Hand-over note after a visit to a steel fabricator

The customer welds long round frames by hand: tubes with end flanges and keels. Welders are hard to hire. They want a robot arc-welding cell whose arm travels overhead along the work, above a positioner that moves the work. Similar fabricators are asking too, so plan on 20 cells a year. Downtime hurts them more than price: upper-middle class.

**Work**
- 2.6 to 6 m long, up to 500 kg, swinging up to 1.5 m across between the end flanges.
- End flanges: 420 mm across, 19 mm thick, bore 220 mm, four M16 holes on a 360 mm circle.
- First job: 2.6 m, 205 kg. It grows about 2 mm while being welded.
- One full turn for all work. The first job must also tilt 15° endwise, and the torch must reach it from either long side.

**Welding**
- 15 kg payload on a flange to ISO 9409-1-50-4-M6.
- 300 A at 60% duty, with 1.2 mm wire from drums on the floor.
- The arm crosses its whole track in 8 s and returns to a taught point within 0.5 mm.

**Hall**
- 7 m clear height. The long front side stays open for loading.
- No delivered piece over 10 m, no single lift over 4 t.
- 400 V three-phase, 6 bar air and shielding gas are there. So are spatter and grinding dust, over two shifts.

**Safety**
- A two-channel emergency stop halts the axes and cuts the arc. A torch collision stops the robot.

Others supply the control cabinet with its amplifiers, the fence and the fume extraction. 

We are a normal special-machine builder: machining, sheet and plate work, welding, plastics printing and forming, painting and assembly in house. Foundries, forges, moulders, extruders, gear cutters, heat treaters and catalogue suppliers are within reach.

# The design

**What the work asks of the positioner**

A 500 kg, 6 m frame held at one end would load the headstock with 500 × 9.81 × 3 = 14.7 kNm, and its far end would sag. A plain headstock and tailstock would carry it but couldn't tilt the first job. So I combine an L-shaped turn-and-swivel positioner with a counter bearing that slides on a floor bed. Long work is held at both ends. For tilting, the counter bearing backs away and the short job stays on the head.

The work axis is 1,330 mm high and 949 mm in front of the cradle, which leaves room for a 750 mm swing radius. The first job's centre lies only 0.2 m from the swivel axis, so it adds just 205 × 9.81 × 0.2 = 0.4 kNm.

The leg is the real load, at an estimated 15 kNm against a drive rated at 13. Ten steel slabs, 1.37 t in all, give back 10.4 kNm and leave about 5. Half of a 500 kg frame on the faceplate adds 250 × 9.81 × 1.49 = 3.7 kNm, which makes about 9. The turn axis needs far less: 0.5 kNm for 500 kg lying 0.1 m off centre. It takes the same 4.5 kW motor, 280:1 gearbox and slewing ring, to keep one set of spares.

Only the head is bolted to the work. The far flange slides on a centring boss with a 3 mm gap for growth, and the tail spindle runs free in two taper roller bearings. The shift drive needs under 1 kN for the 580 kg counter bearing. It shares the lift's gearbox and pinion, which give 12 kN.

**Keeping the front open twists the beam**

A portal with two beams would load its track evenly, but its front legs would stand in the loading side. I use one beam on two rear columns, with the arm hanging 1.29 m in front of it. That twists the beam with about 23 kNm.

The beam is therefore a closed box, 720 × 650 mm, of 12.7 mm plate. Its torsion constant is 3.8 × 10⁹ mm⁴. The same plate as an open section has about one two-thousandth of that. With the 1.6 t of travelling mass (estimated) at mid-span, the box sags 0.2 mm and twists 0.14 mrad.

In one piece the beam would be 12.6 m long and weigh about 4.5 t. I split it into 8.4 and 4.2 m. The joint lies over the right column, where each section has its own seat.

**Reaching over the work**

The arm has 2.29 m from A1 to the wrist centre, and 1.94 m of that from the A2 shoulder. To weld the first job from its front side, the wrist must stand about 0.4 m beyond the flange. With the shoulder at 2.4 m, high enough to pass over the tube, an arm hung straight from the carriage would need 1.98 m and fall short.

A cross slide would help, but it puts another pair of rails under the lift. I add a seventh, eccentric axis with an 800 mm arm, and the distance drops to 1.38 m. If the shoulder were fixed at 3.0 m, the same point would ask 1.88 m and leave the arm almost straight. So the arm hangs from a ram with a 1.2 m lift.

**Travel and lift**

Both use a 4.5 kW motor and a 27-tooth, module 3 pinion.
- **Travel:** through 10:1, 14.3 × 10 / 0.0405 gives 3.5 kN, rated 3.3 kN after losses. Its 8 kN peak accelerates 1.6 t at 2 m/s² to 1.5 m/s with room to spare.
- **Lift:** 885 kg with payload needs 8.7 kN. The 50:1 gearbox allows 490 / 0.0405 = 12.1 kN, and the motor's brake holds 27 kN.

The beam's 23 kNm, less 15.7 kN × 0.37 m from its axis to the rails, loads each of the track's two rails with 17.2 / 0.435 = 40 kN, or 20 kN a block, so I choose size 45 roller guides. A stringer backs the web behind the lower rail. At the track's ends the carriage brings ½ × 1,600 × 1.5² J plus 8 kN of drive over 100 mm, 2.6 kJ in all. The shock absorbers take 3.4 kJ.

**Seven arm joints with cables inside**

A motor on the joint's axis would block the cable way. In the four large joints it sits to one side on a round gear plate and drives a hollow cycloidal reducer through a spur stage. Eccentric, A1 and A2 share one such cartridge: 3 kW, 130:1, 1,470 Nm.
- **Eccentric and A1** turn about plumb axes, so weight only tilts them. The stretched arm brings about 4.4 kNm, against 7 kNm for the reducer's bearings.
- **A2** needs (54 × 0.38 + 53 × 0.8 + 20 × 1.4 + 3 × 1.95 + 15 × 2.16) × 9.81 = 1.27 kNm, from estimated link masses.
- **A3** needs about 390 Nm and has 490.
- **A4** has 70 Nm, which holds 15 kg at 0.47 m off its axis.
- **A5** has 35 Nm. This carries 15 kg with its centre up to about 0.12 m in front of the flange.
- **A6** has 22 Nm, good for 15 kg at 0.14 m off its axis.

A5 and A6 use 200 W motors across the wrist housing, with toothed belts and strain wave reducers. In the eccentric arm, a cast drum ties each reducer's seat to the far skin. I estimate that it cuts the tilt at the root to about a third, which a load test must confirm.

**Making 20 a year**

Columns, beam, ram and positioner are S355 weldments. They are stress-relieved before any seat is milled, so rail pads carry 3.2 mm of stock and plates get 2 mm deep registers.

The arm's links are sand-cast A356-T6. Cutting the eccentric arm from solid would start with a block of about 370 kg. Most walls are 11 mm, the forearm's 8 mm, with 2° of draft and 3 mm on the seats. The base is ductile iron.

Gear plates are turned from 6061, pinions hobbed and case-hardened from 16MnCr5. The arm's covers are printed, and its shoulder hood is vacuum-formed, because this volume doesn't pay for injection moulds. Motors, reducers, guides, racks, slewing rings, chains and welding equipment are bought.

**Wire, current and cables**

Wire travels about 22 m from the column to the feeder. An air-driven booster therefore pushes it, and the feeder under the eccentric arm only meters it. The welding bundle (32 mm) and the robot's bundle (25 mm) pass side by side through the eccentric reducer's 74 mm bore. Two brushes on the faceplate's rim return the current. The torch cleaner rides on the ram, so the arm can reach it anywhere along the track.

**Assembly and service**

Columns are levelled, anchored and grouted, then the beam goes on and gets its rails. Positioner, bed and counter bearing follow, then carriage and ram. The arm is hung link by link from bench-built cartridges, with its harness threaded as it grows. The overhead chains, remaining cables and covers come last.

A fitter reaches the beam joint's screws through the right end, with its cover off. A dispenser greases the track blocks. Lift and bed blocks have nipples, and the racks are greased by hand. Gauge pins and bars master the axes.

**Check against the brief**

- **Work length:** met, 2.5 to 6.8 m.
- **Work mass:** met by calculation, about 9 of 13 kNm at the swivel.
- **Swing:** met with 949 mm of radius. On top of the brush holders, the return leads' studs would stand 5 mm past the work's flange, in the way of a wide body. So they sit 40 mm lower, and the leads run behind the flange too.
- **Flanges and growth:** met, with M16 holes on the 360 mm circle and a 3 mm gap.
- **Turn and tilt:** met, 360° and 20°. At 20° the leg clears the floor by 0.24 m.
- **Either long side:** met for the first job by geometry. The front takes 1.38 of the arm's 1.94 m. At the rear, a wrist 0.4 m beyond the flange has its centre 0.34 m from the cradle.
- **Payload:** met within the wrist limits above, on the ISO flange.
- **Current:** met on ratings, with a 350 A source at 60% duty and a 360 A torch. Feeding the wire over 22 m is to be tested.
- **Crossing time:** met, 9.27 m in about 7 s.
- **Return within 0.5 mm:** to be tested for the arm. The travel pinion has 0.12 mm of play. Missed at the turn axis, which has 0.48 mm at its teeth; this grows to 1.4 mm at the largest swing. It needs a split, sprung pinion that takes up the play against 0.5 kNm of off-centre work. The gearbox's own play stays in and must still be checked at that swing.
- **Height:** met, 6.03 m with the ram up.
- **Open front:** met. Only the low operator's post stands there, at the right.
- **Delivery:** met, 8.4 m and about 3 t for the longer beam section.
- **Supplies:** met. The welder takes 22 A at 400 V, and the booster and torch cleaner run on the hall's air.
- **Emergency stop and collision:** wired as asked up to the cabinet, to be tested with it.
- **Spatter and dust over two shifts:** not met, since rails and racks are uncovered. They need covers that take no travel, which are then to be tested.
- **Price class:** not costed, which must be done before release.
- **Downtime:** not shown. Shared cartridges and slewing drives keep the spares few, but the life of reducers, guides and chains over two shifts has to be worked out.

Some weak spots stay open. The torch hose hangs in free loops and bends and twists more than is good for its life. It needs a rotary coupling at the torch and a sprung guide, then a life test. A5 folds right back only with the torch turned aside, so the controller must bar the other poses. The tail has no driving pin and relies on the work's weight to turn it. It needs a pin in its faceplate that enters one of the flange's holes and lets the flange slide.

Two more could hurt someone. The lift's shock absorber is sized for rated speed, not for a free fall after a brake failure. A second, spring-applied brake must act on the ram itself and, alone, stop the 885 kg from full lift speed and hold them. The hinged axes have no hard stops, so the controller sets their ranges. Eccentric, A1, A2, A3 and swivel need stops that hold at full speed, which may cost a few degrees.

**Open points**

The model below doesn't have these changes yet. Its release waits for all of them: lift brake, hard stops, split pinion, covers, hose coupling and guide, and tail pin. It also waits for the barred A5 poses and the sums of life and cost.

design.py (build123d, millimetres) builds the pieces and their assembly, and ends with product, the parts list, where each made piece names the folder of its shop programs. Its other words: bodies: what moves as one, the first standing still; joins: how the copies of a body hold; joints: a tree, each at 0 in the pose drawn; stops: copies that meet at the end of a range; couples: gears, screws, belts and cables; order: each copy with the way it comes from, and how far; show: about six seconds of the product at work; stands: false if it is held, hung or bolted down; mounted: what a wall, door or bench holds; yearly: how many are made in a year; spec: the ratings, loads, sizes and flows of such a product; drives: what moves each axis; tools: tool points with their payload; harnesses: wires and cables with their ends, holds and runs, cut to length; tolerances: datums, sizes and fits that matter, by piece. Part 1 of 7:

FILE: design.py
"""Overhead-track arc welding cell: a seven-axis arm under a lift and a beam carriage, over a positioner with a counter bearing."""

import math
from bisect import bisect
from collections import namedtuple
from contextlib import contextmanager
from functools import cache, wraps
from itertools import accumulate

from build123d import *


# ---- Stock and finishes
T2, T3, T6, T10, T13, T19, T25, T32, T38, T76 = 2.28, 3.04, 6.35, 9.53, 12.7, 19.05, 25.4, 31.75, 38.1, 76.2  # sheet and plate gauges
S355, C45, GEAR_STEEL = "structural steel S355", "steel C45", "case-hardening steel 16MnCr5"
A356, A6061 = "aluminium A356", "aluminium 6061-T6"  # the foundry treats A356 to T6 before it is milled
ORANGE, BLUE, BLACK, GREY, SILVER = "#e8541e paint", "#27498c paint", "#26282a paint", "#44474a paint", "#c4c6c8 paint"
COVER_GREY = "#36383c plastic"
SEAT, PAD_STOCK, MILL_CORNER, TOOLING_D = 2, 3.175, 8, 9  # what is milled off plates and pads after welding, and the holes that hold a plate down

# ---- Fasteners: ISO 261 coarse pitch, ISO 273 clearance hole, ISO 4762 head and key
# Screws go in with thread locker, bearing rings with retaining compound, and the faces round a gear chamber with sealant; these are no pieces or joins
PITCH = {3: 0.5, 4: 0.7, 5: 0.8, 6: 1, 8: 1.25, 10: 1.5, 12: 1.75, 16: 2, 20: 2.5}
CLEAR = {3: 3.4, 4: 4.5, 5: 5.5, 6: 6.6, 8: 9, 10: 11, 12: 13.5, 16: 17.5, 20: 22}
HEAD = {3: 5.5, 4: 7, 5: 8.5, 6: 10, 8: 13, 10: 16, 12: 18, 16: 24, 20: 30}
HEX_KEY = {3: 2.5, 4: 3, 5: 4, 6: 5, 8: 6, 10: 8, 12: 10, 16: 14, 20: 17}
KEY = {8: (3, 1.4), 11: (4, 1.8), 14: (5, 2.3), 16: (5, 2.3), 22: (6, 2.8), 35: (3, 1.4), 40: (12, 3.3), 70: (20, 4.9)}  # DIN 6885: shaft, (width, depth in the hub); 35 is a thin tube
KEY_SIZE, KEY_LENGTH = 3, 10  # the loose keys of roll drive and wrist
PLAY, GRIP, LEAD_IN = 0.04, 0.02, 0.5  # a pilot's clearance, a bearing's slip fit or a seal's interference, and the chamfer that starts them
DOWEL_SLIP, DOWEL_POSITION = 0.03, 0.025  # a small dowel's free end slips into a hole reamed oversize, and the zone in which such holes lie
CLOCK_SLOT = 1  # a link's clocking pin slips into a radial slot, milled with the pilot
GAUGE_PIN, WRIST_GAUGE_PIN, GAUGE_BAR, NOTCH = 8, 3, 7.94, 2  # each axis is mastered where its pin or bar enters both links
Bolts = namedtuple("Bolts", "size circle count")
Fold = namedtuple("Fold", "gauge radius width legs angles")  # straight legs, and the bends between them, all upward

# ---- Servo motors: IEC 60072 square flanges
Servo = namedtuple("Servo", "name rating kg frame length flange pilot bolts shaft shaft_length plug")
SERVO_XL = Servo("Servo 4500W", "4.5 kW, 14.3 Nm, to 4500 rpm, brake 22 Nm", 16, 130, 290, 12, 110, Bolts(8, 145, 4), 22, 41, 26)
SERVO_L = Servo("Servo 3000W", "3 kW, 14.3 Nm, to 4000 rpm, brake 32 Nm", 12.5, 130, 230, 12, 110, Bolts(8, 145, 4), 22, 41, 26)
SERVO_M = Servo("Servo 1500W", "1.5 kW, 4.8 Nm, to 5000 rpm, brake 11 Nm", 5.6, 100, 190, 10, 95, Bolts(6, 115, 4), 16, 34, 20)
SERVO_S = Servo("Servo 400W", "400 W, 1.27 Nm, to 6000 rpm, brake 1.3 Nm", 1.6, 60, 122, 7, 50, Bolts(4, 70, 4), 14, 36, 20)
SERVO_XS = Servo("Servo 200W", "200 W, 0.64 Nm, to 6000 rpm, brake 1.3 Nm", 1.2, 60, 102, 7, 50, Bolts(4, 70, 4), 11, 30, 0)

# ---- Reducers with their own output bearings; z = 0 is the case's seat, the output lies toward +z
Reducer = namedtuple("Reducer", "name sold_as ratio kg d case out length spigot hub bore case_bolts out_bolts")
CYCLO_L = Reducer("Main reducer", "hollow cycloidal reducer size 155C with angular contact bearings for 7 kNm, 1470 Nm", 33.62, 30, 293, 50, 230, 65, 240, 100, 74, Bolts(10, 268, 12), Bolts(12, 164, 12))
CYCLO_M = Reducer("Elbow reducer", "hollow cycloidal reducer size 50C with angular contact bearings, 490 Nm", 32.54, 14.6, 222, 44, 166, 58, 176, 66, 42, Bolts(8, 204, 8), Bolts(10, 136, 9))
WAVE_ROLL = Reducer("Roll reducer", "hollow strain wave reducer size 32 with crossed roller bearing, 99 Nm", 50, 3.1, 142, 36, 100, 48, 110, 50, 30, Bolts(5, 128, 6), Bolts(6, 80, 6))
WAVE_BEND = Reducer("Bend reducer", "strain wave reducer size 20 with crossed roller bearing and through input shaft, 44 Nm", 80, 0.9, 84, 20, 60, 28, 64, 30, 16, Bolts(4, 74, 6), Bolts(5, 50, 6))
WAVE_TWIST = Reducer("Twist reducer", "strain wave reducer size 20 with crossed roller bearing and through input shaft, 33 Nm", 50, 0.9, 84, 20, 60, 28, 64, 30, 16, Bolts(4, 74, 6), Bolts(5, 48, 4))
SPIGOT = 4  # how far a reducer's or gear plate's pilot stands out

# ---- Drive cartridges: a round gear plate carries motor, spur stage and reducer
Cartridge = namedtuple("Cartridge", "name reducer servo d thick pilot bolts module wheel pinion teeth_z seal port")
MAIN_DRIVE = Cartridge("Main", CYCLO_L, SERVO_L, 400, 46, 352, Bolts(8, 376, 16), 2, 81, 21, (-26, -9), (80, 100, 10), 16)
ELBOW_DRIVE = Cartridge("Elbow", CYCLO_M, SERVO_M, 312, 39, 274, Bolts(6, 294, 8), 1.5, 83, 21, (-23, -9), (48, 62, 8), 12)
CLAMP_RING_RIM = 21  # beyond the diameter of the screws' circle
BACKLASH = 0.04  # of the module, off each gear

# Rated and peak output in Nm or N, and speed in degrees or mm a second: motor x ratio x efficiency, or the reducer's limit
RATINGS = {"travel": (3300, 8000, 1500), "lift": (12000, 16000, 330), "eccentric": (1470, 3600, 120), "A1": (1470, 3600, 175), "A2": (1470, 3600, 175),
           "A3": (490, 1200, 175), "A4": (70, 200, 360), "A5": (35, 96, 360), "A6": (22, 66, 500), "swivel": (13000, 17000, 15), "turn": (13000, 17000, 20),
           "shift": (12000, 16000, 200)}

# ---- The arm: link lengths, pose and ranges
CARRIAGE_X, RAM_Y, RAM_Z = 5770, -1290, 3860  # the eccentric axis, and the top of the ram's flange
ECCENTRIC, ECCENTRIC_DROP = 800, 224
SHOULDER_OUT, SHOULDER_DROP, UPPER_ARM, ELBOW_OFFSET, FOREARM, HAND = 350, 400, 760, 180, 1170, 100
UPPER_ARM_SIDE = 221  # from the arm's plane to the faces of the A2 and A3 gear plates
POSE = {"eccentric": 0, "A1": 25, "A2": 41, "A3": -114, "A4": 0, "A5": 6, "A6": 0}
RANGE = {"eccentric": (-170, 170), "A1": (-170, 170), "A2": (-130, 90), "A3": (-160, 130), "A4": (-180, 180), "A5": (-135, 135), "A6": (-300, 300)}

# ---- Castings. Rows: x, y0, y1, z0, z1, fullness, parting
WALL, STOCK, SEAT_FLANGE, LINK_FLOOR, LINK_GAP, TIE_BAR, TIE_TONGUE = 11, 3, 18, 16, 4, 14, 10
BASE_HEIGHT, BASE_D, BASE_FLANGE_D, BASE_FLANGE, BASE_WALL, BASE_BOLTS = 120, 500, 580, 22, 14, Bolts(16, 544, 8)
ECCENTRIC_ROWS = ((-250, -250, 250, -212, -14, 4, -140), (30, -250, 250, -212, -14, 4, -140), (400, -218, 218, -212, -52, 3.5, -140),
                  (770, -222, 222, -212, -72, 3.5, -140), (1022, -222, 222, -212, -72, 3.5, -140))
ECCENTRIC_ENDS = (250, 222)
CUP_DRUM, CUP_DRUM_WALL, CUP_WINDOW, CUP_WIDE_WINDOW, CUP_WINDOW_Z = (194, 226), 16, 80, 130, -135  # the drum: its bore at both ends
SHOULDER_ROWS = ((-335, -245, -85, -95, 95, 3.5, 0), (-280, -315, -45, -135, 135, 3.5, 0), (-120, -420, -28, -165, 165, 4, 0), (80, -530, -34, -168, 168, 4, 0),
                 (210, -588, -90, -168, 168, 4, 0), (320, -618, -162, -168, 168, 4, 0), (578, -622, -178, -168, 168, 4, 0))
SHOULDER_ENDS = (0, 224)
UPPER_ARM_ROWS = ((-186, -186, 186, -165, -12, 4, -95), (25, -186, 186, -165, -12, 4, -95), (280, -140, 140, -155, -16, 4.5, -95),
                  (520, -124, 124, -150, -16, 4.5, -95), (735, -148, 148, -158, -12, 4, -95), (908, -148, 148, -158, -12, 4, -95))
UPPER_ARM_ENDS, UPPER_ARM_THICK = (186, 148), 170
ELBOW_REAR, ELBOW_FRONT, ELBOW_NEAR, HOSE_RISE = -210, 195, 128, 35
ELBOW_ROWS = ((-222, -338, -22, -118, 118, 4.5, 0), (-100, -330, -30, -118, 118, 4, 0), (40, -312, -48, -118, 118, 3, 0), (140, -298, -62, -117, 117, 2.2, 0),
              (207, -295, -65, -115, 115, 2, 0))
NOSE_D, NOSE_LENGTH, NOSE_BOLTS = 228, 100, Bolts(6, 174, 6)
UPPER_ARM_PANEL, FOREARM_PANEL = (200, 70), (240, 36)  # the sunk fields on the links' sides
TUBE_START, TUBE_END, TUBE_FLANGE_D, TUBE_FLANGE, TUBE_PILOT, TUBE_BOLTS = 284, 880, 190, 12, 148, Bolts(6, 175, 6)
FOREARM_ROWS = ((288, -79, 79, -79, 79, 2, 0), (450, -78, 78, -78, 78, 2, 0), (700, -72, 72, -71, 71, 2.2, 0), (820, -72, 72, -69, 69, 3, 0), (892, -74, 74, -70, 70, 4, 0))
WRIST_ROWS = ((-302, -71, 71, -85, 85, 4, 0), (-200, -68, 68, -85, 85, 4, 0), (-92, -62, 62, -85, 85, 4, 0))

# ---- Covers
CAP_D, CAP_HEIGHT, CAP_OPENING, CAP_BOLTS = 236, 24, 190, Bolts(5, 216, 4)
FEEDER_PAD, FEEDER_OPENING, FEEDER_BOLTS = 274, 218, Bolts(8, 246, 4)
HOOD_Y, HOOD_HEIGHT, HOOD_SHEET, HOOD_GAUGE, HOOD_PEAK = 175, 85, 3, 2.6, (70, -255, 215)
HOOD_RIM = ((462, -345), (430, -470), (270, -515), (-105, -300), (-25, -140), (105, -120))
SHOULDER_WINDOW = ((-100, -160), (-285, -165), (-150, -275))
COVER_LENGTH, COVER_MOUTH, COVER_END, COVER_WALL, COVER_POSTS = 200, (232, 312), (196, 260), 3, (130, 196)
COVER_WASHER = (6.4, 18, 1.6)

# ---- Roll drive
ROLL_MODULE, ROLL_WHEEL, ROLL_PINION, ROLL_FACE = 1.5, 49, 31, 14
ROLL_SHAFT_D, ROLL_SHAFT_BORE, ROLL_SHAFT_LENGTH, ROLL_SLEEVE, ROLL_SOCKET = 35, 28.6, 406, 32, 20
ROLL_TEETH_AT, ROLL_COLLAR_AT = 22, 52  # from the shaft's rear end
CABLE_TUBE_D, CABLE_TUBE_WALL, CABLE_TUBE_LENGTH = 25.4, 3.18, 495
MOTOR_PLATE, MOTOR_PLATE_SCREWS, ELBOW_OPENING = (190, 270), (160, 150), (124, 236)
ROLL_BEARING, ROLL_SEAL, TAIL_BEARING, GEAR_SEAL = (120, 150, 16), (120, 150, 12), (35, 47, 7), (45, 55, 7)
GEAR_CASE_RADII, GEAR_CHAMBER = (54, 42), 26
GEAR_CASE_SCREWS, GEAR_CASE_DOWELS = [(-41, -24), (41, -24), (-38, 40), (38, 40), (0, 96)], [(-47, 8), (47, 8)]
GEAR_CASE_PORTS, TUBE_BUSH_SCREWS = [(0, -35), (26, 24)], [(-36, 0), (36, 0)]

# ---- Wrist, from its centre
WRIST_HALF, WRIST_FRONT, WRIST_WINDOW, WRIST_SCREWS, WRIST_CABLE_HOLE = 54, -104, (-270, -117, 49), 72, 70
CHEEK_SCREWS = ((-280, -52), (-280, 52), (-111, -52), (-111, 52))
COVER_SCREWS = ((-262, 0), (-75, -36), (-75, 36))
BEND_MOTOR_X, TWIST_MOTOR_X = -149.5, -219.5
BELT_SLACK, BELT_THICK, IDLER_X, IDLER_D, IDLER_THROW = 1, 1.7, -108, 28, 3  # the belts go on slack, and an eccentric idler tightens them
WRIST_D, WRIST_FLAT, WRIST_SEAT, WRIST_SHAFT = 84, 28, 60, 8
PULLEY_TEETH, PULLEY_D, PULLEY_Y, BELT_WIDTH = 24, 37, 65, 9  # HTD 5M
MITRE_MODULE, MITRE_TEETH, MITRE_BACK = 1.25, 20, 24
CHEEK_BEARING, SHAFT_BEARING, TWIST_BEARING, SHAFT_COLLAR = (25, 37, 7), (8, 16, 5), (12, 32, 10), 10.5
BEND_BEARING_AT, TWIST_BEARING_AT, PILOT_BEARING_AT, WRIST_GAUGE = 3.5, 26, 22.5, [(40, 0)]
PULLEY_LENGTH, PULLEY_KEY_AT, MITRE_KEY_AT = 19, 13, 18.5
FLANGE_D, FLANGE_RECESS, FLANGE_BOLTS = 63, 31.5, Bolts(6, 50, 4)  # ISO 9409-1-50-4-M6

# ---- Torch
SENSOR_D, SENSOR_LENGTH, SENSOR_SCREWS = 64, 72, (24, 24)
TORCH_ARM = Fold(T6, 10, 60, (78, 140), (112,))
TORCH_D, TORCH_LENGTH, TORCH_HEIGHT, TORCH_HELD_AT, CLAMP_SIZE, CLAMP_SCREWS = 36, 190, 26, 140, (60, T38), 48
NECK_D, NECK_WALL, NECK_LEGS, NECK_BEND, NECK_RADIUS = 19.05, 4.76, (70, 45), 22, 60
NOZZLE_D, NOZZLE_LENGTH, NECK_SOCKET, NECK_SLEEVE_D, LINER_D, LINER_SEAT = 26, 72, 25, 22, 4.5, 13

# ---- Beam and columns; the beam's front is y = 0, its left end x = 0
BEAM_Z, BEAM_HEIGHT, BEAM_DEPTH, BEAM_BAY = 4000, 720, 650, 2100
BEAM_SECTIONS = (4, 2)  # bays in each
RAIL_HEIGHTS, TRACK_RAIL, TRACK_PITCH, RACK_Z, TRACK_RACK, TRACK_RACK_PITCH = (4230, 4665), 11025, 105, 4050, 10080, 140
STRINGER_DEPTH, TRAVEL_GAUGE = 250, (-440, 38)  # the gauge: from the carriage's middle, and above the lower rail
SPLICE_BOLTS, SPLICE_DOWELS = [(x, y) for x in (-260, 0, 260) for y in (-295, 0, 295) if x or y], [(-260, -210), (-260, 210)]
COLUMN_X, COLUMN_WIDTH, COLUMN_CAP, CAP_SCREWS_X, CAP_SCREWS_Y = (1130, 8500), 800, 940, 436, (70, 325, 580)
TOE_LENGTH, TOE_HEIGHT, TOE_TIP, FOOT_WIDTH, FOOT_Y, ANCHOR_Y = 740, 560, 40, 960, (-830, 760), (-700, 0, 690)
COLUMN_WALL = (BEAM_Z - 2 * T25 - T38) / 2
ANCHOR_HOLE, JACK_LENGTH = {24: 33, 16: 22}, {20: 60, 16: 40}  # the concrete is drilled through the feet, which are levelled on set screws and grouted
BUFFER_D, BUFFER_LENGTH, BED_BUFFER_Z, STOP_CUBE = 60, 60, 135, 63.5
Damper = namedtuple("Damper", "d body rod rod_d button flange screw screws")
TRACK_DAMPER = Damper(64, 240, 135, 20, (48, 25), (90, 16), 10, (70, 70))
LIFT_DAMPER, DAMPER_LUG = Damper(45, 95, 50, 14, (35, 15), (56, 12), 8, (42, 42)), 100  # at the lower end of the lift
BRACKET_SIZE, BRACKET_Z, BRACKET_GUSSET = (220, 110), 4113, (140, 50)

# ---- Linear guides, racks and planetary gearboxes, to catalogue sizes
Guide = namedtuple("Guide", "size width height total rail_screw block_length block_width holes block_screw")
GUIDE_45, GUIDE_35 = Guide(45, 45, 38, 60, 12, 140, 120, (80, 100), 12), Guide(35, 34, 29, 48, 8, 112, 100, (62, 82), 10)
RACK_MODULE, RACK_PINION, RACK_SIZE, RACK_HOLES_Y, SHAFT_END = 3, 27, 29, -15, 90
PAD_35, RACK_PAD_WIDTH, LOW_RACK_PAD = T32 - PAD_STOCK, 22.225, T13 - PAD_STOCK  # heights as milled
Gearbox = namedtuple("Gearbox", "name ratio torque kg frame length flange pilot bolts shaft shoulder")
PLANET_10 = Gearbox("Travel gearbox", 10, 380, 14, 140, 150, 15, 130, Bolts(10, 165, 4), 40, 59)
PLANET_50 = Gearbox("Lift gearbox", 50, 490, 17, 140, 190, 15, 130, Bolts(10, 165, 4), 40, 59)
PLANET_280 = Gearbox("Slew gearbox", 280, 3600, 62, 212, 260, 22, 180, Bolts(16, 250, 4), 70, 40)

# ---- Cable ways through plates, each with a rubber edge
Way = namedtuple("Way", "d length gauge")
WAY_24, WAY_50, WAY_70, WAY_80 = Way(24, 24, T10), Way(50, 50, T13), Way(70, 70, T10), Way(80, 80, T13)
WAY_120, WAY_130, WAY_150 = Way(120, 120, T10), Way(130, 130, T25 - SEAT), Way(150, 260, T10)

# ---- Carriage, about its middle
CARRIAGE_HALF, CARRIAGE_Z, TRACK_BLOCKS_X, TRAVEL_DRIVE_X = 690, (3950, 4745), (-570, 570), -530
CANTILEVER_HALF, CANTILEVER_TOP, CANTILEVER_FLOOR, HATCH, HATCH_AT = 370, 4560, (3985, 4080), (360, 640), (-60, -540)
LIFT_BLOCKS_Z, LIFT_DRIVE_Z, LIFT_STOP, LUBRICATOR_AT = (4180, 4700), 4400, (-82, 4440), (520, 4420)
TOW_ARM, TOW_X = Fold(T6, 16, 250, (160, 370), (90,)), 440
LIFT_GAUGE = (100, 4650)
DECK_HOLE, CHEEK_HOLE = (205, -660), (-650, 4260)  # cable ways

# ---- Ram, from the top of its flange
RAM_WIDTH, RAM_DEPTH, RAM_LENGTH, RAM_FLANGE_D, RAM_FLANGE_BORE, RAM_NOTCH = 460, 420, 2090, 720, 380, (200, 190)
LIFT_RAILS_X, LIFT_RAIL, LIFT_RAIL_Z, LIFT_PITCH = (-170, 170), 1920, 140, 80
LIFT_RACK, LIFT_RACK_Z, LIFT_RACK_PITCH, LIFT_RANGE = 1440, 340, 120, (-1120, 80)
PORT_D, PORT_HOLE, PORT_BOLTS, RAM_PORT_Z, RAM_INLET, RAM_OUTLET = 220, 170, Bolts(5, 198, 4), 590, (-80, 1150), (-60, 130)
SHELF, SHELF_AT = Fold(T3, 5, 420, (120, 250, 50), (90, 90)), (-90, 400)
AIR_HOLE, AIR_INLET = (140, 470), Pos(0, 145, 90)
RAM_LIP, REAMER_AT = 40, (-240, -90)
BOX_SIZE, BOX_AT = (300, 340, 130), (-50, 1780)

# ---- Energy chains: height, width, link pitch, bend radius
Chain = namedtuple("Chain", "height width pitch radius")
TRACK_CHAIN, LIFT_CHAIN, BED_CHAIN = Chain(64, 200, 110, 125), Chain(80, 480, 150, 360), Chain(60, 120, 125, 170)
TRACK_CHAIN_Y, TRACK_CHAIN_FIXED, TRACK_CHAIN_BEND = 160, 7700, 10700
LIFT_CHAIN_X, LIFT_CHAIN_Y, LIFT_CHAIN_Z = 505, -1100, (4930, 5560, 5330)  # z of the fixed end, the bend and the moving end
TROUGH, TROUGH_ROWS = Fold(T2, 4, 1750, (60, 200, 140), (90, 90)), ((0, 4), (7650, 3))  # start and count; the cables enter between the rows

# ---- Positioner
WORK_Y, WORK_Z, SWIVEL_X, STAND_Y = -2700, 1330, 3220, -1330
SWIVEL_RANGE, TURN_RANGE = (-20, 90), (-180, 180)
SLEW_D, SLEW_RACE, SLEW_HEIGHT, SLEW_OUTER, SLEW_INNER = 720, 620, 70, Bolts(16, 676, 12), Bolts(16, 574, 12)
SLEW_MODULE, SLEW_TEETH, SLEW_PINION, SLEW_GAUGE = 6, 85, 22, [(-228, 0)]
STAND_HALF, STAND_DEPTH, STAND_WAIST, STAND_HEAD, STAND_LEAN, STAND_HATCH_Z = 745, 700, 960, 455, 32, 1130
STAND_FOOT, STAND_ANCHORS = (-850, 850, -300, 760), [(x, y) for x in (-810, 810) for y in (-235, 660)]
SWIVEL_DISC, CRADLE_HEIGHT, CRADLE_DEPTH, CRADLE_X, CRADLE_LEG = 900, 660, 330, (-1590, 880), 700
CRADLE_DRUM = Fold(T6, 436, CRADLE_DEPTH - 2 * T13, (20, 20), (76,))
STAND_APRON, STAND_INLET, SWIVEL_BORE, RETURN_HOLE_X = 600, (300, 100), 200, -1520  # cable ways
COUNTERWEIGHT, COUNTERWEIGHTS = (410, 800), 3
INNER_WEIGHT, INNER_WEIGHTS = (298, 628), 7
FACEPLATE_D, FACEPLATE_BORE, WORK_BOLTS, BRUSH_ANGLES = 760, 110, Bolts(16, 360, 4), (-20, 20)
WORK_D, WORK_WALL, WORK_FLANGE_D, WORK_BORE, WORK_KEEL = 273.05, 9.27, 420, 220, (380, 900, 1750, 2200, 105)
BOSS_HEIGHT, WORK_GROWTH = 22, 3  # the work's far flange slides on its boss as the welds warm it

# ---- Bed and counter bearing
BED_X, BED_LENGTH, BED_Y, BED_TUBE, BED_FEET = 4180, 6000, (-3200, -2450), (152.4, 127, 9.53), (140, 1440, 5)
BED_RAIL, BED_RAIL_X, BED_RAIL_INSET, SHIFT_GAUGE = 3 * LIFT_RAIL, 90, 50, (310, -385)
BED_FOOT = (190, 1000)
TAIL_X, TAIL_LENGTH, TAIL_HALF, TAIL_TOP, TAIL_TOE, TAIL_TOE_Z, TAIL_SKIRT = 4500, 620, 300, 1500, 280, (300, 495), 105
TAIL_BLOCKS_X, TAIL_PORTS_Z, TAIL_HATCH_Z, SHIFT_DRIVE_X, SHIFT_END = (110, 510), (1335, 1095), 640, 310, 4300
TAIL_PLUG_D, TAIL_PLUG_Z, SKIRT_PLATE, SKIRT_PLATE_AT = 50, 1430, (180, 90), (520, 65)
TAIL_PLATE_D, TAIL_PLATE_X, TAIL_PLATE_BOLTS = 580, 4312, Bolts(16, 150, 6)
SPINDLE_BEARING, SPINDLE_HOUSING, SPINDLE_BOLTS = (80, 125, 29), (160, 240, 110, 120), Bolts(12, 204, 6)
BED_CHAIN_Y, BED_CHAIN_FIXED, BED_CHAIN_BEND, TAIL_CHAIN_X = -2830, 7500, 8020, 130

# ---- Operator's post and what stands by
POST_AT, POST_FOOT, POST_TUBE, POST_WALL, POST_HEIGHT, DESK = (9020, -4320), (430, 330), 63.5, 3.18, 780, (290, 120)
LADDER_X, LADDER_LENGTH, LADDER_WIDTH, LADDER_LEAN, RUNG_PITCH, LADDER_WHEEL, LADDER_SHOE = 8520, 2760, 590, 16, 280, 125, 64
PALLET_AT, PALLET_TOP, DRUM_TOP, DRUM_HOOD, WELDER_AT = (6790, -900), 144, 844, 310, (5590, -250)

# ---- Wire feeder; x runs up its slope
FEEDER_AT, FEEDER_SLOPE, FEEDER_CASE, FEEDER_DRIVE = (-150, 235, -339), 27, (480, 150, 170), (110, -173, 373, -182, 75)  # the drive: d, from, to, y, z
FEEDER_CHEEK = ((-230, -70), (-230, 70), (-70, 70), (-40, 156), (130, 70), (235, 70), (300, -20), (545, -20), (645, -250), (575, -250), (505, -105), (390, -130), (340, -215), (-130, -215))
ROLLER_AT, REGULATOR_AT = (507, -61), (602, -216)
HOSE_D, HOSE_HEIGHT, HOSE_LENGTHS = 35, 42, (2400, 1770)  # from the feeder to the clamp, and on to the torch
HOSE_TRUMPET = (14, 60, 100)  # half the clamp's grip, half its length, and the radius of its mouths

# ---- Wiring hardware
BRIDGE_SPAN, BRIDGE_HEIGHT, BRIDGE_RADIUS, LANE = 60, 36, 10, 20
COUPLING_HALF, COUPLING_WIDTH, COUPLING_Z, EARTH_BOSS, FEEDER_POST, FEEDER_POST_X = 28, 120, 34, 12, 150, -54
BOOSTER_SIZE, BOOSTER_AT, BOOSTER_WIRE_Z = (150, 56, 110), (-290, 620), 60
DUCT_SIZE, DUCT_AT, DUCT_HEADING, DUCT_ANCHORS = (2500, 80, 60), (6050, -470), 38, ((250, 70), (2250, 70))
BOARD_SIZE, BOARD_THICK, BOARD_AT, BOX_GLAND = (120, 80), 1.6, (0, 60, 14), (90, 50)


# ======== Features
UP, DOWN, LEFT, RIGHT, FRONT, BACK = (0, 0, 1), (0, 0, -1), (-1, 0, 0), (1, 0, 0), (0, -1, 0), (0, 1, 0)
HERE, CENTRE = Location(), ((0, 0),)
STANDS, HANGS = (Align.CENTER, Align.CENTER, Align.MIN), (Align.CENTER, Align.CENTER, Align.MAX)
CORNER = (Align.MIN, Align.MIN)
Cut = namedtuple("Cut", "kind at d depth inner")  # a machined feature; the z of "at" points out of the metal
Casting = namedtuple("Casting", "outer room prints")
PIECES, CUTS = {}, []


def piece(function):
    """Builds a piece once, and keeps its machined features with it."""
    @cache
    @wraps(function)
    def build(*sizes):
        CUTS.clear()
        part = function(*sizes)
        part.cuts = tuple(CUTS)
        return part
    return build


def made(name, material, finish, **more):
    PIECES[name] = {"folder": name.lower().replace(" ", "_"), "material": material, "finish": finish, **more}
    return piece


def bought(name, sold_as, kg, finish="steel", material="steel", **more):
    PIECES[name] = {"bought": sold_as, "grams": round(kg * 1000, 1), "finish": finish, "material": material, **more}
    return piece


def on(origin, normal, x=None):
    return Plane(origin, x_dir=x, z_dir=normal).location


def top(z, x=0, y=0):
    return Pos(x, y, z)


def under(z, x=0, y=0):
    return on((x, y, z), DOWN, RIGHT)


def front(x, y, z):
    return on((x, y, z), FRONT, RIGHT)


def side(x, y, z):
    return on((x, y, z), RIGHT, BACK)


def polar(radius, angle):
    return radius * math.cos(math.radians(angle)), radius * math.sin(math.radians(angle))


def ring(bolts, first=0.5):
    return [polar(bolts.circle / 2, (k + first) * 360 / bolts.count) for k in range(bolts.count)]


def grid(dx, dy, x=0, y=0):
    return [(x + i * dx / 2, y + j * dy / 2) for i in (-1, 1) for j in (-1, 1)]


def row(length, pitch, y=0):
    return [(pitch * (k + 0.5), y) for k in range(round(length / pitch))]


def machine(kind, face, points, d, depth, inner=0):
    spots = [face * Pos(x, y) for x, y in points]
    CUTS.extend(Cut(kind, spot, d, depth, inner) for spot in spots)
    with Locations(*spots):
        Cylinder(d / 2, depth, align=HANGS, mode=Mode.SUBTRACT)
        if kind == "tap":
            Cylinder(tap_drill(d) / 2, depth + 2 * PITCH[d], align=HANGS, mode=Mode.SUBTRACT)


def pilot(bore):
    """What slides into a bore; the play grows with the size."""
    return bore - max(PLAY, round(bore / 1600, 2))


def tap_drill(size):
    return round(size - PITCH[size], 1)


def drill(face, points, d, depth):
    machine("drill", face, points, d, depth)


def ream(face, points, d, depth):
    machine("ream", face, points, d, depth)


def tap(face, points, size, depth):
    machine("tap", face, points, size, depth)


def counterbore(face, points, size, depth, sunk):
    machine("sink", face, points, HEAD[size] + 1, sunk)
    drill(face, points, CLEAR[size], depth)


def pocket(face, d, depth, inner=0):
    """A milled round seat; inner is the hole that is there already."""
    machine("pocket", face, CENTRE, d, depth, inner)


def skim(face, d, inner=0, stock=12):
    """Faces a casting's pad."""
    machine("skim", face * top(stock), CENTRE, d, stock, inner)


def slot(face, d, length, depth):
    """Milled along the face's y."""
    CUTS.append(Cut("slot", face, d, depth, length))
    with BuildSketch(mode=Mode.PRIVATE) as sketch:
        SlotCenterToCenter(length, d, rotation=90)
    extrude(face * sketch.sketch, -depth, mode=Mode.SUBTRACT)


def face_off(face, width, length, depth):
    """A flat milled seat; its length lies along the face's y."""
    CUTS.append(Cut("face", face, width, depth, length - 2 * MILL_CORNER))
    with BuildSketch(mode=Mode.PRIVATE) as sketch:
        RectangleRounded(width, length, MILL_CORNER)
    extrude(face * sketch.sketch, -depth, mode=Mode.SUBTRACT)


def lead_in(face, d, size=1):
    CUTS.append(Cut("lead-in", face, d, size, 0))
    add(cone(face, d - 2, d + 2 * size, -size - 1, 0), mode=Mode.SUBTRACT)


def cone(face, d0, d1, z0, z1):
    plane = Plane(face * top(z0))
    return Solid.make_cylinder(d0 / 2, z1 - z0, plane) if d0 == d1 else Solid.make_cone(d0 / 2, d1 / 2, z1 - z0, plane)


def disc(d, z0, z1, face=HERE, mode=Mode.ADD):
    with Locations(face * top(z0)):
        Cylinder(d / 2, z1 - z0, align=STANDS, mode=mode)


def block(x0, x1, y0, y1, z0, z1, mode=Mode.ADD):
    with Locations(((x0 + x1) / 2, (y0 + y1) / 2, (z0 + z1) / 2)):
        Box(abs(x1 - x0), abs(y1 - y0), abs(z1 - z0), mode=mode)


def half_section(*corners):
    """The section of a round piece from corners (diameter, z), or (diameter, z, chamfer)."""
    spots, points = [Vector(c[0] / 2, c[1]) for c in corners], []
    for k, (corner, spot) in enumerate(zip(corners, spots)):
        near = spots[k - 1], spots[(k + 1) % len(spots)]
        points += [spot + (n - spot).normalized() * corner[2] for n in near] if len(corner) > 2 else [spot]
    with BuildSketch(Plane.XZ) as sketch:
        Polygon(*points, align=None)
    return sketch.sketch


def sleeve_section(bore, outside, z0, z1):
    return half_section((bore, z0), (outside, z0), (outside, z1), (bore, z1))


def outline(points, radius=0):
    """A polygon, with round corners if a radius is given."""
    turning = sum(a[0] * b[1] - b[0] * a[1] for a, b in zip(points, [*points[1:], points[0]]))
    with BuildSketch() as sketch:
        Polygon(*(points if turning > 0 else points[::-1]), align=None)
        if radius:
            fillet(sketch.vertices(), radius)
    return sketch.sketch.face()


def gear_outline(module, teeth, backlash, addendum=1.0, dedendum=1.25):
    """Involute spur teeth of 20 degrees, one of them on +x."""
    pitch = module * teeth / 2
    base, tip, root = pitch * math.cos(math.radians(20)), pitch + addendum * module, pitch - dedendum * module

    def involute(r):
        angle = math.acos(min(base / r, 1))
        return math.tan(angle) - angle

    def flank(r, tooth, hand):
        half = (math.pi * module / 2 - backlash) / (2 * pitch) + involute(pitch) - involute(r)
        return polar(r, tooth * 360 / teeth + hand * math.degrees(half))

    def fillet_point(r, tooth, hand):
        """On the path of the hob's rounded corner."""
        aside = math.sqrt(r * r - root * root)
        corner = math.pi * module / 4 + backlash / 2 - dedendum * module * math.tan(math.radians(20)) - 0.04 * module
        return polar(r, (tooth + hand / 2) * 360 / teeth - hand * math.degrees(math.atan(aside / root) - (aside - corner) / pitch))

    foot, floor, edges = max(base, root), fillet_point if base > root else flank, []
    for k in range(teeth):
        for hand in (-1, 1):
            edges.append(Edge.make_three_point_arc(*(flank(r, k, hand) for r in (foot, (foot + tip) / 2, tip))))
            if foot > root:
                edges.append(Edge.make_three_point_arc(*(fillet_point(root + share * (foot - root), k, hand) for share in (0, 0.12, 0.5))))
                edges.append(Edge.make_line(fillet_point((root + foot) / 2, k, hand), flank(foot, k, hand)))
        edges += [Edge.make_line(flank(tip, k, -1), flank(tip, k, 1)), Edge.make_line(floor(root, k, 1), floor(root, k + 1, -1))]
    face = Face(Wire(edges))
    return face if face.normal_at().Z > 0 else -face


def key_top(shaft):
    return shaft / 2 + KEY[shaft][1] - 0.3


def key_block(shaft, z0, z1, mode=Mode.ADD):
    """A DIN 6885 key on a shaft or, subtracted, its way in a hub."""
    width, depth = KEY[shaft]
    block(0, key_top(shaft) if mode == Mode.ADD else shaft / 2 + depth, -width / 2, width / 2, z0, z1, mode)


def key_seat(shaft, z):
    slot(side(shaft / 2, 0, z), KEY_SIZE, KEY_LENGTH - KEY_SIZE, shaft / 2 + KEY_SIZE - key_top(shaft))


def hull(*circles):
    """The outline round circles (y, radius) that lie on the y axis."""
    with BuildSketch() as sketch:
        for (y0, r0), (y1, r1) in zip(circles, circles[1:]):
            x, y = polar(1, math.degrees(math.asin((r0 - r1) / (y1 - y0))))
            Polygon((r0 * x, y0 + r0 * y), (r1 * x, y1 + r1 * y), (-r1 * x, y1 + r1 * y), (-r0 * x, y0 + r0 * y), align=None)
        for y, radius in circles:
            with Locations((0, y)):
                Circle(radius)
    return sketch.sketch


def folded_section(fold):
    """The section of a folded strip in XZ; its first leg lies on +x."""
    at, heading, faces = Vector(0, 0), 0, []
    for leg, angle in zip(fold.legs, (*fold.angles, 0)):
        along, across = Vector(polar(leg, heading)), Vector(polar(fold.gauge, heading + 90))
        faces.append(Face(Wire.make_polygon([at, at + along, at + along + across, at + across])))
        at += along
        if angle:
            centre = at + Vector(polar(fold.radius + fold.gauge, heading + 90))
            outer, inner = ([centre + Vector(polar(r, heading - 90 + angle * k / 2)) for k in range(3)] for r in (fold.radius + fold.gauge, fold.radius))
            faces.append(Face(Wire([Edge.make_three_point_arc(*outer), Edge.make_line(outer[2], inner[2]), Edge.make_three_point_arc(*inner[::-1]), Edge.make_line(inner[0], outer[0])])))
            at, heading = outer[2], heading + angle
    with BuildSketch(Plane.XZ) as sketch:
        add(faces)
    return sketch.sketch


# ======== Lofted bodies
def section(x, y0, y1, z0, z1, n, mid, slope):
    """The outline across X at x. n: 2 an ellipse, 6 nearly square. Both halves lean in from the parting at mid by slope."""
    y, half, edges = (y0 + y1) / 2, (y1 - y0) / 2, []
    for high in (z1 - mid, z0 - mid):
        lean = min(slope * abs(high), 0.6 * half)
        turns = [k * math.pi / 400 for k in range(401)]
        rise = [abs(math.sin(t)) ** (2 / n) if 0 < k < 400 else 0 for k, t in enumerate(turns)]
        fine = [Vector(x, y + (half - lean * r) * math.copysign(abs(math.cos(t)) ** (2 / n), math.cos(t)), mid + high * r) for t, r in zip(turns, rise)]
        run = [0, *accumulate((b - a).length for a, b in zip(fine, fine[1:]))]
        spots = [(bisect(run, s := run[-1] * k / 12) - 1, s) for k in range(1, 12)]
        points = [fine[0], *(fine[i] + (fine[i + 1] - fine[i]) * ((s - run[i]) / (run[i + 1] - run[i])) for i, s in spots), fine[-1]]
        ways = [Vector(0, -lean, way * high).normalized() * (run[-1] / 12) for way in (1, -1)]
        edges.append(Edge.make_spline(points, ways, parameters=list(range(13)), scale=False))
    return Wire(edges)


def barrel_end(last, depth):
    """Rows that close an end as a barrel about Z."""
    x, y0, y1, z0, z1, n, mid = last
    y, rows = (y0 + y1) / 2, []
    for f in (0.12, 0.2, 0.3, 0.4, 0.5, 0.6, 0.7, 0.8, 0.87, 0.93, 0.97, 0.99, 1):
        fz = 1 - (1 - f) ** 4 * 1.3
        rows.append((x + depth * (1 - math.sqrt(1 - f * f)), y + (y0 - y) * f, y + (y1 - y) * f, mid + (z0 - mid) * fz, mid + (z1 - mid) * fz, n, mid))
    return rows


def even(rows):
    """Rows at even steps, on curves through the given ones that never overshoot."""
    steps = [math.hypot(b[0] - a[0], max(abs(v - u) for u, v in zip(a[1:5], b[1:5]))) for a, b in zip(rows, rows[1:])]
    rates = [[(v - u) / h for u, v in zip(a, b)] for a, b, h in zip(rows, rows[1:], steps)]
    slopes = [rates[0], *([2 * p * q / (p + q) if p * q > 0 else 0 for p, q in zip(a, b)] for a, b in zip(rates, rates[1:])), rates[-1]]
    out, count = [], min(max(round(sum(steps) / 30), 10), 32)
    for i in range(count):
        s, k = i * sum(steps) / (count - 1), 0
        while k < len(steps) - 1 and s > steps[k]:
            s, k = s - steps[k], k + 1
        t, h = s / steps[k], steps[k]
        out.append([(1 + 2 * t) * (1 - t) ** 2 * a + t * (1 - t) ** 2 * h * p + t * t * (3 - 2 * t) * b + t * t * (t - 1) * h * q
                    for a, b, p, q in zip(rows[k], rows[k + 1], slopes[k], slopes[k + 1])])
    return out


def body(rows, wall=0, ends=(0, 0), draft=2, at=Plane.XY):
    """A smooth solid along X through rows (x, y0, y1, z0, z1, n, parting), or with wall the room inside. ends: the radii of barrel ends."""
    def slope(rows, k, i):
        a, b = rows[max(k - 1, 0)], rows[min(k + 1, len(rows) - 1)]
        return (b[i] - a[i]) / (b[0] - a[0])

    rows = [(r[0], *(r[i] + wall * math.hypot(1, slope(rows, k, i)) * (1 if i % 2 else -1) for i in range(1, 5)), *r[5:]) for k, r in enumerate(rows)]
    for way, radius in zip((1, -1), ends):
        if radius:
            first, *rest = rows[::way]
            rows = (barrel_end((first[0] + way * wall, *first[1:]), way * (radius - wall)) + rest)[::way]
    rows = even(rows)
    steep = [min(math.hypot(1, max(abs(slope(rows, k, 1)), abs(slope(rows, k, 2)))), 4) for k in range(len(rows))]
    return Solid.make_loft([at * section(*r, math.tan(math.radians(draft)) * s) for r, s in zip(rows, steep)])


def end_draft(face, reach, width):
    """Trims a pad that stands across the parting to its stock and draft. The x of face is the pull."""
    rise = min(reach * math.tan(math.radians(1.5)), STOCK + 0.8)
    roof = outline([(-reach, STOCK - 1), (0, STOCK - 1 + rise), (reach, STOCK - 1), (reach, 40), (-reach, 40)])
    extrude(face * Plane.XZ.location * roof, width / 2, both=True, mode=Mode.SUBTRACT)


def side_print(face, d, inside, length=60):
    """A core print that lies in the parting."""
    return face * Solid.revolve(half_section((0, -inside), (d, -inside), (d, length), (0, length + d / 30)).face(), 360, Axis.Z)


def pour(casting):
    add(casting.outer)
    add(casting.room, mode=Mode.SUBTRACT)
    for core_print in casting.prints:
        add(core_print, mode=Mode.SUBTRACT)


# ======== Standard parts
@piece
def make_screw(size, length):
    """ISO 4762."""
    with BuildPart() as screw:
        disc(size, -length, 0)
        disc(HEAD[size], 0, size)
        with BuildSketch(Plane.XY.offset(size)):
            RegularPolygon(HEX_KEY[size] / 2, 6, major_radius=False)
        extrude(amount=-0.55 * size, mode=Mode.SUBTRACT)
    return screw.part


@piece
def make_set_screw(size, length):
    """ISO 4026."""
    with BuildPart() as screw:
        disc(size, -length, 0)
        with BuildSketch():
            RegularPolygon(size / 4, 6, major_radius=False)
        extrude(amount=-size / 2, mode=Mode.SUBTRACT)
    return screw.part


@piece
def make_dowel(d, length):
    """ISO 2338."""
    with BuildPart() as dowel:
        revolve(half_section((0, 0), (d, 0, d / 10), (d, length, d / 10), (0, length)))
    return dowel.part


@bought("Key", "parallel key DIN 6885 A 3x3x10", 0.0007)
def make_key():
    with BuildPart() as key:
        with BuildSketch():
            SlotOverall(KEY_LENGTH, KEY_SIZE, rotation=90)
        extrude(amount=KEY_SIZE)
    return key.part


@piece
def make_inner_ring(bore, outside, width):
    with BuildPart() as race:
        revolve(sleeve_section(bore, bore + 0.32 * (outside - bore), 0, width))
    return race.part


@piece
def make_outer_ring(bore, outside, width):
    """With its rolling elements and shields."""
    with BuildPart() as race:
        inside, land = bore + 0.32 * (outside - bore) + 0.1, bore + 0.72 * (outside - bore)
        revolve(half_section((inside, 0.3), (land, 0.3), (land, 0), (outside, 0), (outside, width), (land, width), (land, width - 0.3), (inside, width - 0.3)))
    return race.part


@piece
def make_lip_seal(bore, outside, width):
    """DIN 3760 A, as it sits squeezed in its seat."""
    with BuildPart() as seal:
        revolve(half_section((bore + 3, 0), (outside + GRIP, 0), (outside + GRIP, width), (outside - 4, width), (outside - 4, 2), (bore + 6, 2), (bore + 4, width - 1), (bore, width - 1), (bore, width - 3)))
    return seal.part


# ======== Motors and reducers
for servo in (SERVO_XL, SERVO_L, SERVO_M, SERVO_S, SERVO_XS):
    for part_name, share, look in (("stator", 0.58, BLACK), ("rotor", 0.22, "steel"), ("brake", 0.15, BLACK), ("encoder", 0.05, GREY)):
        bought(f"{servo.name} {part_name}", f"AC servo motor 400 V {servo.rating} at 24 V, with multi-turn encoder", servo.kg * share, look)
for reducer in (CYCLO_L, CYCLO_M, WAVE_ROLL, WAVE_BEND, WAVE_TWIST):
    for part_name, share in (("case", 0.4), ("output", 0.5), ("input", 0.1)):
        bought(f"{reducer.name} {part_name}", f"{reducer.sold_as}, {reducer.ratio}:1", reducer.kg * share)


def bearing(name, sold_as, kg):
    bought(f"{name} outer ring", sold_as, 0.65 * kg)
    bought(f"{name} inner ring", sold_as, 0.35 * kg)


def servo_stations(servo):
    """Where the stator and the brake end."""
    return -round(0.62 * servo.length), -round(0.82 * servo.length)


@piece
def make_servo_stator(servo):
    end, _ = servo_stations(servo)
    with BuildPart() as stator:
        with BuildSketch():
            Rectangle(servo.frame, servo.frame)
            Circle(servo.bolts.circle / 2 + 1.25 * servo.bolts.size, mode=Mode.INTERSECT)
        extrude(amount=-servo.flange)
        with BuildSketch():
            RegularPolygon(servo.frame / 2 - 0.5, 8, major_radius=False, rotation=22.5)
        extrude(amount=end)
        disc(servo.pilot - PLAY, 0, 3)
        disc(servo.frame / 2 + 1, end, -servo.flange - 4, mode=Mode.SUBTRACT)
        disc(servo.shaft + 4.1, end, 3, mode=Mode.SUBTRACT)
        drill(HERE, ring(servo.bolts), CLEAR[servo.bolts.size], servo.flange)
    return stator.part


@piece
def make_servo_rotor(servo):
    end, brake_end = servo_stations(servo)
    with BuildPart() as rotor:
        disc(servo.shaft + 4, brake_end - 6, 3)
        disc(servo.frame / 2, end + 0.5, -servo.flange - 4.5)
        disc(servo.shaft, 0, servo.shaft_length)
        if servo.shaft in KEY:
            key_block(servo.shaft, servo.shaft_length - 14, servo.shaft_length - 1)
    return rotor.part


@piece
def make_servo_brake(servo):
    start, end = servo_stations(servo)
    with BuildPart() as brake:
        with BuildSketch(Plane.XY.offset(start)):
            RegularPolygon(servo.frame / 2 - 1, 8, major_radius=False, rotation=22.5)
            Circle(servo.shaft / 2 + 2.05, mode=Mode.SUBTRACT)
        extrude(amount=end - start)
    return brake.part


@piece
def make_servo_encoder(servo):
    """The end cap with the encoder and the one socket for power, brake and data."""
    _, start = servo_stations(servo)
    with BuildPart() as encoder:
        revolve(half_section((0, -servo.length), (servo.frame - 4, -servo.length, 3), (servo.frame - 4, start), (servo.shaft + 5, start), (servo.shaft + 5, start - 7), (0, start - 7)))
        if servo.plug:
            disc(servo.plug, -servo.length - 14, -servo.length)
        else:
            block(0, servo.frame / 2 + 12, -6, 6, start - 15, start)
    return encoder.part


def raceway(d, z):
    return [(d, z - 2), (d + 4, z), (d, z + 2)]


@piece
def make_reducer_case(reducer):
    bolts = reducer.case_bolts
    with BuildPart() as case:
        revolve(half_section((reducer.hub + 0.1, -SPIGOT), (pilot(reducer.spigot), -SPIGOT, LEAD_IN), (pilot(reducer.spigot), 0), (reducer.d - PLAY, 0),
                             (reducer.d - PLAY, reducer.case, LEAD_IN), (reducer.out + 0.06, reducer.case), *raceway(reducer.out + 0.06, reducer.case / 2)[::-1],
                             (reducer.out + 0.06, 2), (reducer.hub + 0.1, 2)))
        counterbore(top(reducer.case), ring(bolts), bolts.size, reducer.case, bolts.size + 2)
    return case.part


def clock_pin(reducer, hand=1):
    """The dowel that clocks a link to its reducer's output."""
    x, y = ring(reducer.out_bolts)[0]
    return [(x, hand * y)]


@piece
def make_reducer_output(reducer, tube=0):
    """tube: the length of the cable tube that reaches back through the gear plate."""
    bolts = reducer.out_bolts
    with BuildPart() as output:
        revolve(half_section((reducer.bore, reducer.case / 2), (reducer.hub + 0.1, reducer.case / 2), (reducer.hub + 0.1, 2.1), (reducer.out - PLAY, 2.1), *raceway(reducer.out - PLAY, reducer.case / 2),
                             (reducer.out - PLAY, reducer.length - SPIGOT - 1), (pilot(reducer.out), reducer.length - SPIGOT), (pilot(reducer.out), reducer.length, LEAD_IN),
                             (reducer.bore, reducer.length)))
        if tube:
            revolve(sleeve_section(reducer.bore, reducer.bore + 6, -tube, reducer.case / 2))
            ream(top(reducer.length), clock_pin(reducer), 8, 10)
        tap(top(reducer.length), ring(bolts, 0), bolts.size, 2.25 * bolts.size)
    return output.part


@piece
def make_centre_gear(cartridge):
    reducer, (z0, z1) = cartridge.reducer, cartridge.teeth_z
    with BuildPart() as gear:
        extrude(top(z0) * gear_outline(cartridge.module, cartridge.wheel, BACKLASH * cartridge.module), z1 - z0)
        disc(reducer.hub, z1, reducer.case / 2 - 0.1)
        disc(reducer.bore + 8, z0, reducer.case, mode=Mode.SUBTRACT)
    return gear.part


@piece
def make_wave_generator(reducer, shaft_length, key_at, carrier, carrier_at):
    """Its shaft runs in a pilot bearing in the output, and in a second bearing so far behind the case's seat."""
    (bore, _, width), shaft, front_face = carrier, WRIST_SHAFT - GRIP, reducer.case / 2 - 0.1
    with BuildPart() as generator:
        revolve(half_section((0, -shaft_length), (shaft, -shaft_length, LEAD_IN), (shaft, PILOT_BEARING_AT + SHAFT_BEARING[2], LEAD_IN), (0, PILOT_BEARING_AT + SHAFT_BEARING[2])))
        disc(reducer.hub, -2, front_face)
        disc(SHAFT_COLLAR, 0, PILOT_BEARING_AT)
        disc(bore + SHAFT_COLLAR - WRIST_SHAFT, -carrier_at, 0)
        disc(bore - GRIP, -carrier_at - width - 1, 0)
        key_seat(WRIST_SHAFT, -key_at)
    return generator.part


def motor_offset(cartridge):
    return cartridge.module * (cartridge.wheel + cartridge.pinion) / 2


def dowel_spot(cartridge):
    return [(-cartridge.bolts.circle / 2, 0)]


def chamber_d(cartridge):
    return cartridge.module * (cartridge.wheel + 7)


def grease_ports(cartridge):
    """Plugged holes in a gear plate's rim: grease goes in at the pinion and comes out opposite"""
    return [Rot(0, 0, angle) * side(cartridge.d / 2, 0, sum(cartridge.teeth_z) / 2) for angle in (0, 180)]


def notch(face, inside, outside):
    """A groove along the face's y, from one diameter to the other, for the gauge bar."""
    slot(face * Pos(0, (inside + outside) / 4), GAUGE_BAR, (outside - inside) / 2, NOTCH)


def gear_plate_section(cartridge):
    reducer, back, floor = cartridge.reducer, -cartridge.thick - SPIGOT, cartridge.teeth_z[0] - 2
    (tube, seal, seal_width), chamber = cartridge.seal, chamber_d(cartridge)
    return half_section((tube + 2, back, 1), (pilot(cartridge.pilot), back, LEAD_IN), (pilot(cartridge.pilot), -cartridge.thick), (cartridge.d, -cartridge.thick), (cartridge.d, 0, 1),
                        (reducer.spigot, 0, LEAD_IN), (reducer.spigot, -SPIGOT - 1), (chamber, -SPIGOT - 1), (chamber, floor), (seal, floor, LEAD_IN),
                        (seal, floor - seal_width), (tube + 2, floor - seal_width))


def gear_plate(cartridge):
    servo, case_bolts, thick = cartridge.servo, cartridge.reducer.case_bolts, cartridge.thick
    motor_seat = under(-thick - SPIGOT, motor_offset(cartridge))
    with BuildPart() as plate:
        revolve(gear_plate_section(cartridge))
        tap(HERE, ring(case_bolts), case_bolts.size, 2.4 * case_bolts.size)
        counterbore(HERE, ring(cartridge.bolts), cartridge.bolts.size, thick, 11)
        pocket(motor_seat, servo.pilot, 4)
        lead_in(motor_seat, servo.pilot, LEAD_IN)
        pocket(motor_seat, cartridge.module * (cartridge.pinion + 5), servo.shaft_length + 2)
        tap(motor_seat, ring(servo.bolts), servo.bolts.size, 2 * servo.bolts.size)  # blind toward the gear chamber
        ream(under(-thick), dowel_spot(cartridge), 8, 12)
        notch(HERE, cartridge.reducer.d + 12, cartridge.d)
        for port, inside in zip(grease_ports(cartridge), (motor_offset(cartridge), chamber_d(cartridge) / 2 - 1)):
            tap(port, CENTRE, cartridge.port, 1.5 * cartridge.port)
            drill(port, CENTRE, tap_drill(cartridge.port), cartridge.d / 2 - inside)
    return plate.part


def pinion_bore(shaft):
    """A pinion is bonded on a motor's shaft, which spares its bearings and encoder, and shrunk on a gearbox's."""
    return shaft + PLAY if shaft <= SERVO_XL.shaft else shaft - round(shaft / 800, 2)


def keyed_gear(module, teeth, width, bore):
    with BuildPart() as gear:
        extrude(gear_outline(module, teeth, BACKLASH * module), width)
        disc(pinion_bore(bore), 0, width, mode=Mode.SUBTRACT)
        add([cone(face, bore - 1, bore + 1, -1, 0) for face in (top(width), under(0))], mode=Mode.SUBTRACT)
        key_block(bore, 0, width, Mode.SUBTRACT)
    return gear.part


def pinion_sizes(cartridge):
    return cartridge.module, cartridge.pinion, cartridge.teeth_z[1] - cartridge.teeth_z[0], cartridge.servo.shaft


@made("Main gear plate", A6061, "aluminium")
def make_main_gear_plate():
    return gear_plate(MAIN_DRIVE)


@made("Elbow gear plate", A6061, ORANGE)
def make_elbow_gear_plate():
    return gear_plate(ELBOW_DRIVE)


@made("Main pinion", GEAR_STEEL, "steel")
def make_main_pinion():
    return keyed_gear(*pinion_sizes(MAIN_DRIVE))


@made("Elbow pinion", GEAR_STEEL, "steel")
def make_elbow_pinion():
    return keyed_gear(*pinion_sizes(ELBOW_DRIVE))


def clamp_ring(bolts):
    """Spreads the screws' preload over the link's aluminium."""
    with BuildPart() as plate:
        revolve(sleeve_section(bolts.circle - 30, bolts.circle + CLAMP_RING_RIM, 0, T6))
        drill(top(T6), ring(bolts, 0), CLEAR[bolts.size], T6)
    return plate.part


@made("Main clamp ring", S355, "zinc steel")
def make_main_clamp_ring():
    return clamp_ring(CYCLO_L.out_bolts)


@made("Elbow clamp ring", S355, "zinc steel")
def make_elbow_clamp_ring():
    return clamp_ring(CYCLO_M.out_bolts)


bought("Main seal", "shaft seal DIN 3760 A 80x100x10", 0.035, "black rubber", "rubber NBR")
bought("Elbow seal", "shaft seal DIN 3760 A 48x62x8", 0.015, "black rubber", "rubber NBR")


def cartridge_seat(face, cartridge):
    """Face, pilot bore, tapped holes and dowel hole for a gear plate."""
    cored = cartridge.pilot - 4 * STOCK
    skim(face, cartridge.d + 50, cored - 10)
    pocket(face, cartridge.pilot, SEAT_FLANGE + 2, cored)
    lead_in(face, cartridge.pilot)
    tap(face, ring(cartridge.bolts), cartridge.bolts.size, 2.25 * cartridge.bolts.size)
    ream(face, dowel_spot(cartridge), 8, 10)

def link_seat(face, reducer, clocked):
    """The pocket in which a link takes a reducer's output; face lies on the gear plate, whose notch meets the link's at the axis's zero."""
    floor, inside = face * top(3 - reducer.length), face * under(-reducer.length - LINK_FLOOR)
    skim(face * top(-LINK_GAP), MAIN_DRIVE.d + 50, reducer.d - 10)
    pocket(face * top(STOCK), reducer.d + 8, reducer.length - 3 + STOCK)
    pocket(floor, reducer.out, 3)
    lead_in(floor, reducer.out)
    pocket(floor, reducer.bore + 16, LINK_FLOOR + 3 + 2 * STOCK)
    drill(face * top(-reducer.length), ring(reducer.out_bolts, 0), CLEAR[reducer.out_bolts.size], LINK_FLOOR + STOCK)
    pocket(inside * top(STOCK + 1), reducer.out_bolts.circle + CLAMP_RING_RIM + 2, STOCK + 1, reducer.bore + 16)
    for x, y in clock_pin(reducer, -1):
        slot(face * on((x, y, -reducer.length), UP, (y, -x, 0)), 8, CLOCK_SLOT, 11)
    notch(face * top(-LINK_GAP) * Rot(0, 0, clocked), reducer.d, reducer.d + 70)


# ======== Base and links
def cap_seat(face):
    skim(face, CAP_D + 40, CAP_OPENING - 20)
    tap(face, ring(CAP_BOLTS), CAP_BOLTS.size, 11)


def cap_pad(face, depth=45):
    return cone(face, CAP_D + 16, CAP_D + 4, -depth, STOCK)


def cap_rim(face):
    """The metal behind a cap's screws."""
    return cone(face, CAP_D, CAP_D + 2, -15, STOCK)


def cap_print(face):
    return cone(face, CAP_OPENING + 2, CAP_OPENING - 4, -30, 50)


def tie_bar(place, start=-200):
    """Cast across a link's hollow, with a tongue in the parting; the harness is tied to the tongue's +y side."""
    return cone(place * Pos(-26, 0), TIE_BAR, TIE_BAR, start, 200) + cone(place * side(0, 0, 0), TIE_TONGUE, TIE_TONGUE - 1, -26, 16)


SWING_BAR, UPPER_ARM_BAR = top(ECCENTRIC_ROWS[0][-1], 470, -18), top(UPPER_ARM_ROWS[0][-1], 330, -14)
SHOULDER_BAR, FOREARM_BAR = front(110, 0, -330) * Rot(0, 0, -50), front(740, 0, -12)


def link_cup(face, reducer):
    """The metal round a link's pocket."""
    floor = -reducer.length - LINK_FLOOR - STOCK
    return face * Solid.revolve(half_section((0, floor), (reducer.d + 22, floor, 14), (reducer.d + 28, 0), (0, 0)).face(), 360, Axis.Z)


def link_hollow(face, reducer):
    """That pocket as cast."""
    return cone(face, reducer.d - 2, reducer.d + 3, 6 - reducer.length, 10)


def cup_drum(face, rear_window):
    """A wall round the clamp ring ties a cup's floor to the link's far skin; harness and core pass through its two windows."""
    (near, far), wall, floor = CUP_DRUM, 2 * CUP_DRUM_WALL, -CYCLO_L.length - LINK_FLOOR
    with BuildPart() as drum:
        revolve(half_section((near, floor), (near + 2 * wall, floor), (near + wall + 4, floor - CUP_DRUM_WALL), (far + wall, -ECCENTRIC_DROP), (far, -ECCENTRIC_DROP)))
        for d, x in ((rear_window, -far), (CUP_WINDOW, 0)):
            disc(d, x, x + far, side(0, 0, CUP_WINDOW_Z), Mode.SUBTRACT)
    return face * drum.part


def panel(face, length, width):
    """A sunk field with a sloping rim; its floor lies on the face."""
    with BuildSketch(mode=Mode.PRIVATE) as sketch:
        RectangleRounded(length, width, 12)
    rim = sketch.sketch.face().outer_wire()
    return Solid.make_loft([face * rim, face * top(10) * rim.offset_2d(6)], ruled=True)


BASE_PARTING, BASE_DRAINS = BASE_HEIGHT - BASE_FLANGE / 2, ring(Bolts(8, MAIN_DRIVE.d + 22, 4), 0)
BASE_TOOLING, BASE_DOWELS = ring(BASE_BOLTS, 0)[::2], ring(BASE_BOLTS, 0)[1::4]


@cache
def base_casting():
    """Its seat for the gear plate lies on z = 0."""
    neck, height = BASE_HEIGHT - BASE_FLANGE, BASE_HEIGHT + STOCK
    mouth = BASE_D + 8 - 2 * BASE_WALL
    with BuildPart() as outer:
        revolve(half_section((0, -STOCK), (BASE_D - 56, -STOCK), (BASE_D, 24), (BASE_D + 6, neck - STOCK, 4), (BASE_FLANGE_D - 2, neck - STOCK), (BASE_FLANGE_D, BASE_PARTING), (BASE_FLANGE_D - 2, height),
                             (0, height)))
    with BuildPart() as room:
        revolve(half_section((0, SEAT_FLANGE), (BASE_D - 50, SEAT_FLANGE), (BASE_D - 2 * BASE_WALL, 32), (mouth, height), (0, height)))
    return Casting(outer.part, room.part, (cone(HERE, MAIN_DRIVE.pilot - 10, MAIN_DRIVE.pilot - 6, -40, SEAT_FLANGE + 1), cone(HERE, mouth, mouth - 4, height, height + 30)))


@made("Robot base", "ductile iron", GREY)
def make_robot_base():
    with BuildPart() as base:
        pour(base_casting())
        cartridge_seat(under(0), MAIN_DRIVE)
        skim(top(BASE_HEIGHT), BASE_FLANGE_D + 4, BASE_D - 30)
        counterbore(under(BASE_HEIGHT - BASE_FLANGE - STOCK - 1), ring(BASE_BOLTS), BASE_BOLTS.size, BASE_FLANGE + 2 * STOCK + 1, STOCK + 1)
        drill(top(BASE_HEIGHT), BASE_TOOLING, 8.5, BASE_FLANGE + STOCK)
        ream(top(BASE_HEIGHT), BASE_DOWELS, 12, 16)
        drill(under(0), BASE_DRAINS, 8.5, SEAT_FLANGE)
    return base.part


A1_FACE, NOSE_CAP, FEEDER_SEAT = under(-ECCENTRIC_DROP, ECCENTRIC), top(-66, ECCENTRIC), under(-213)


@cache
def eccentric_arm_casting():
    with BuildPart() as outer:
        add(body(ECCENTRIC_ROWS, ends=ECCENTRIC_ENDS))
        for face in (HERE, A1_FACE):
            add(cone(face, 400, CYCLO_L.d + 50, -40, STOCK - LINK_GAP))
            add(link_hollow(face, CYCLO_L), mode=Mode.SUBTRACT)
        add([cap_pad(NOSE_CAP), cone(FEEDER_SEAT, FEEDER_PAD + 12, FEEDER_PAD, -45, STOCK)])
    with BuildPart() as room:
        add(body(ECCENTRIC_ROWS, WALL, ECCENTRIC_ENDS))
        add([link_cup(HERE, CYCLO_L), link_cup(A1_FACE, CYCLO_L), cap_rim(NOSE_CAP), cone(FEEDER_SEAT, FEEDER_PAD - 4, FEEDER_PAD - 2, -13, 0), tie_bar(SWING_BAR)], mode=Mode.SUBTRACT)
        add([cup_drum(HERE, CUP_WINDOW), cup_drum(A1_FACE, CUP_WIDE_WINDOW)], mode=Mode.SUBTRACT)
    return Casting(outer.part, room.part, (cap_print(NOSE_CAP), cone(FEEDER_SEAT, FEEDER_OPENING + 2, FEEDER_OPENING - 4, -30, 50)))
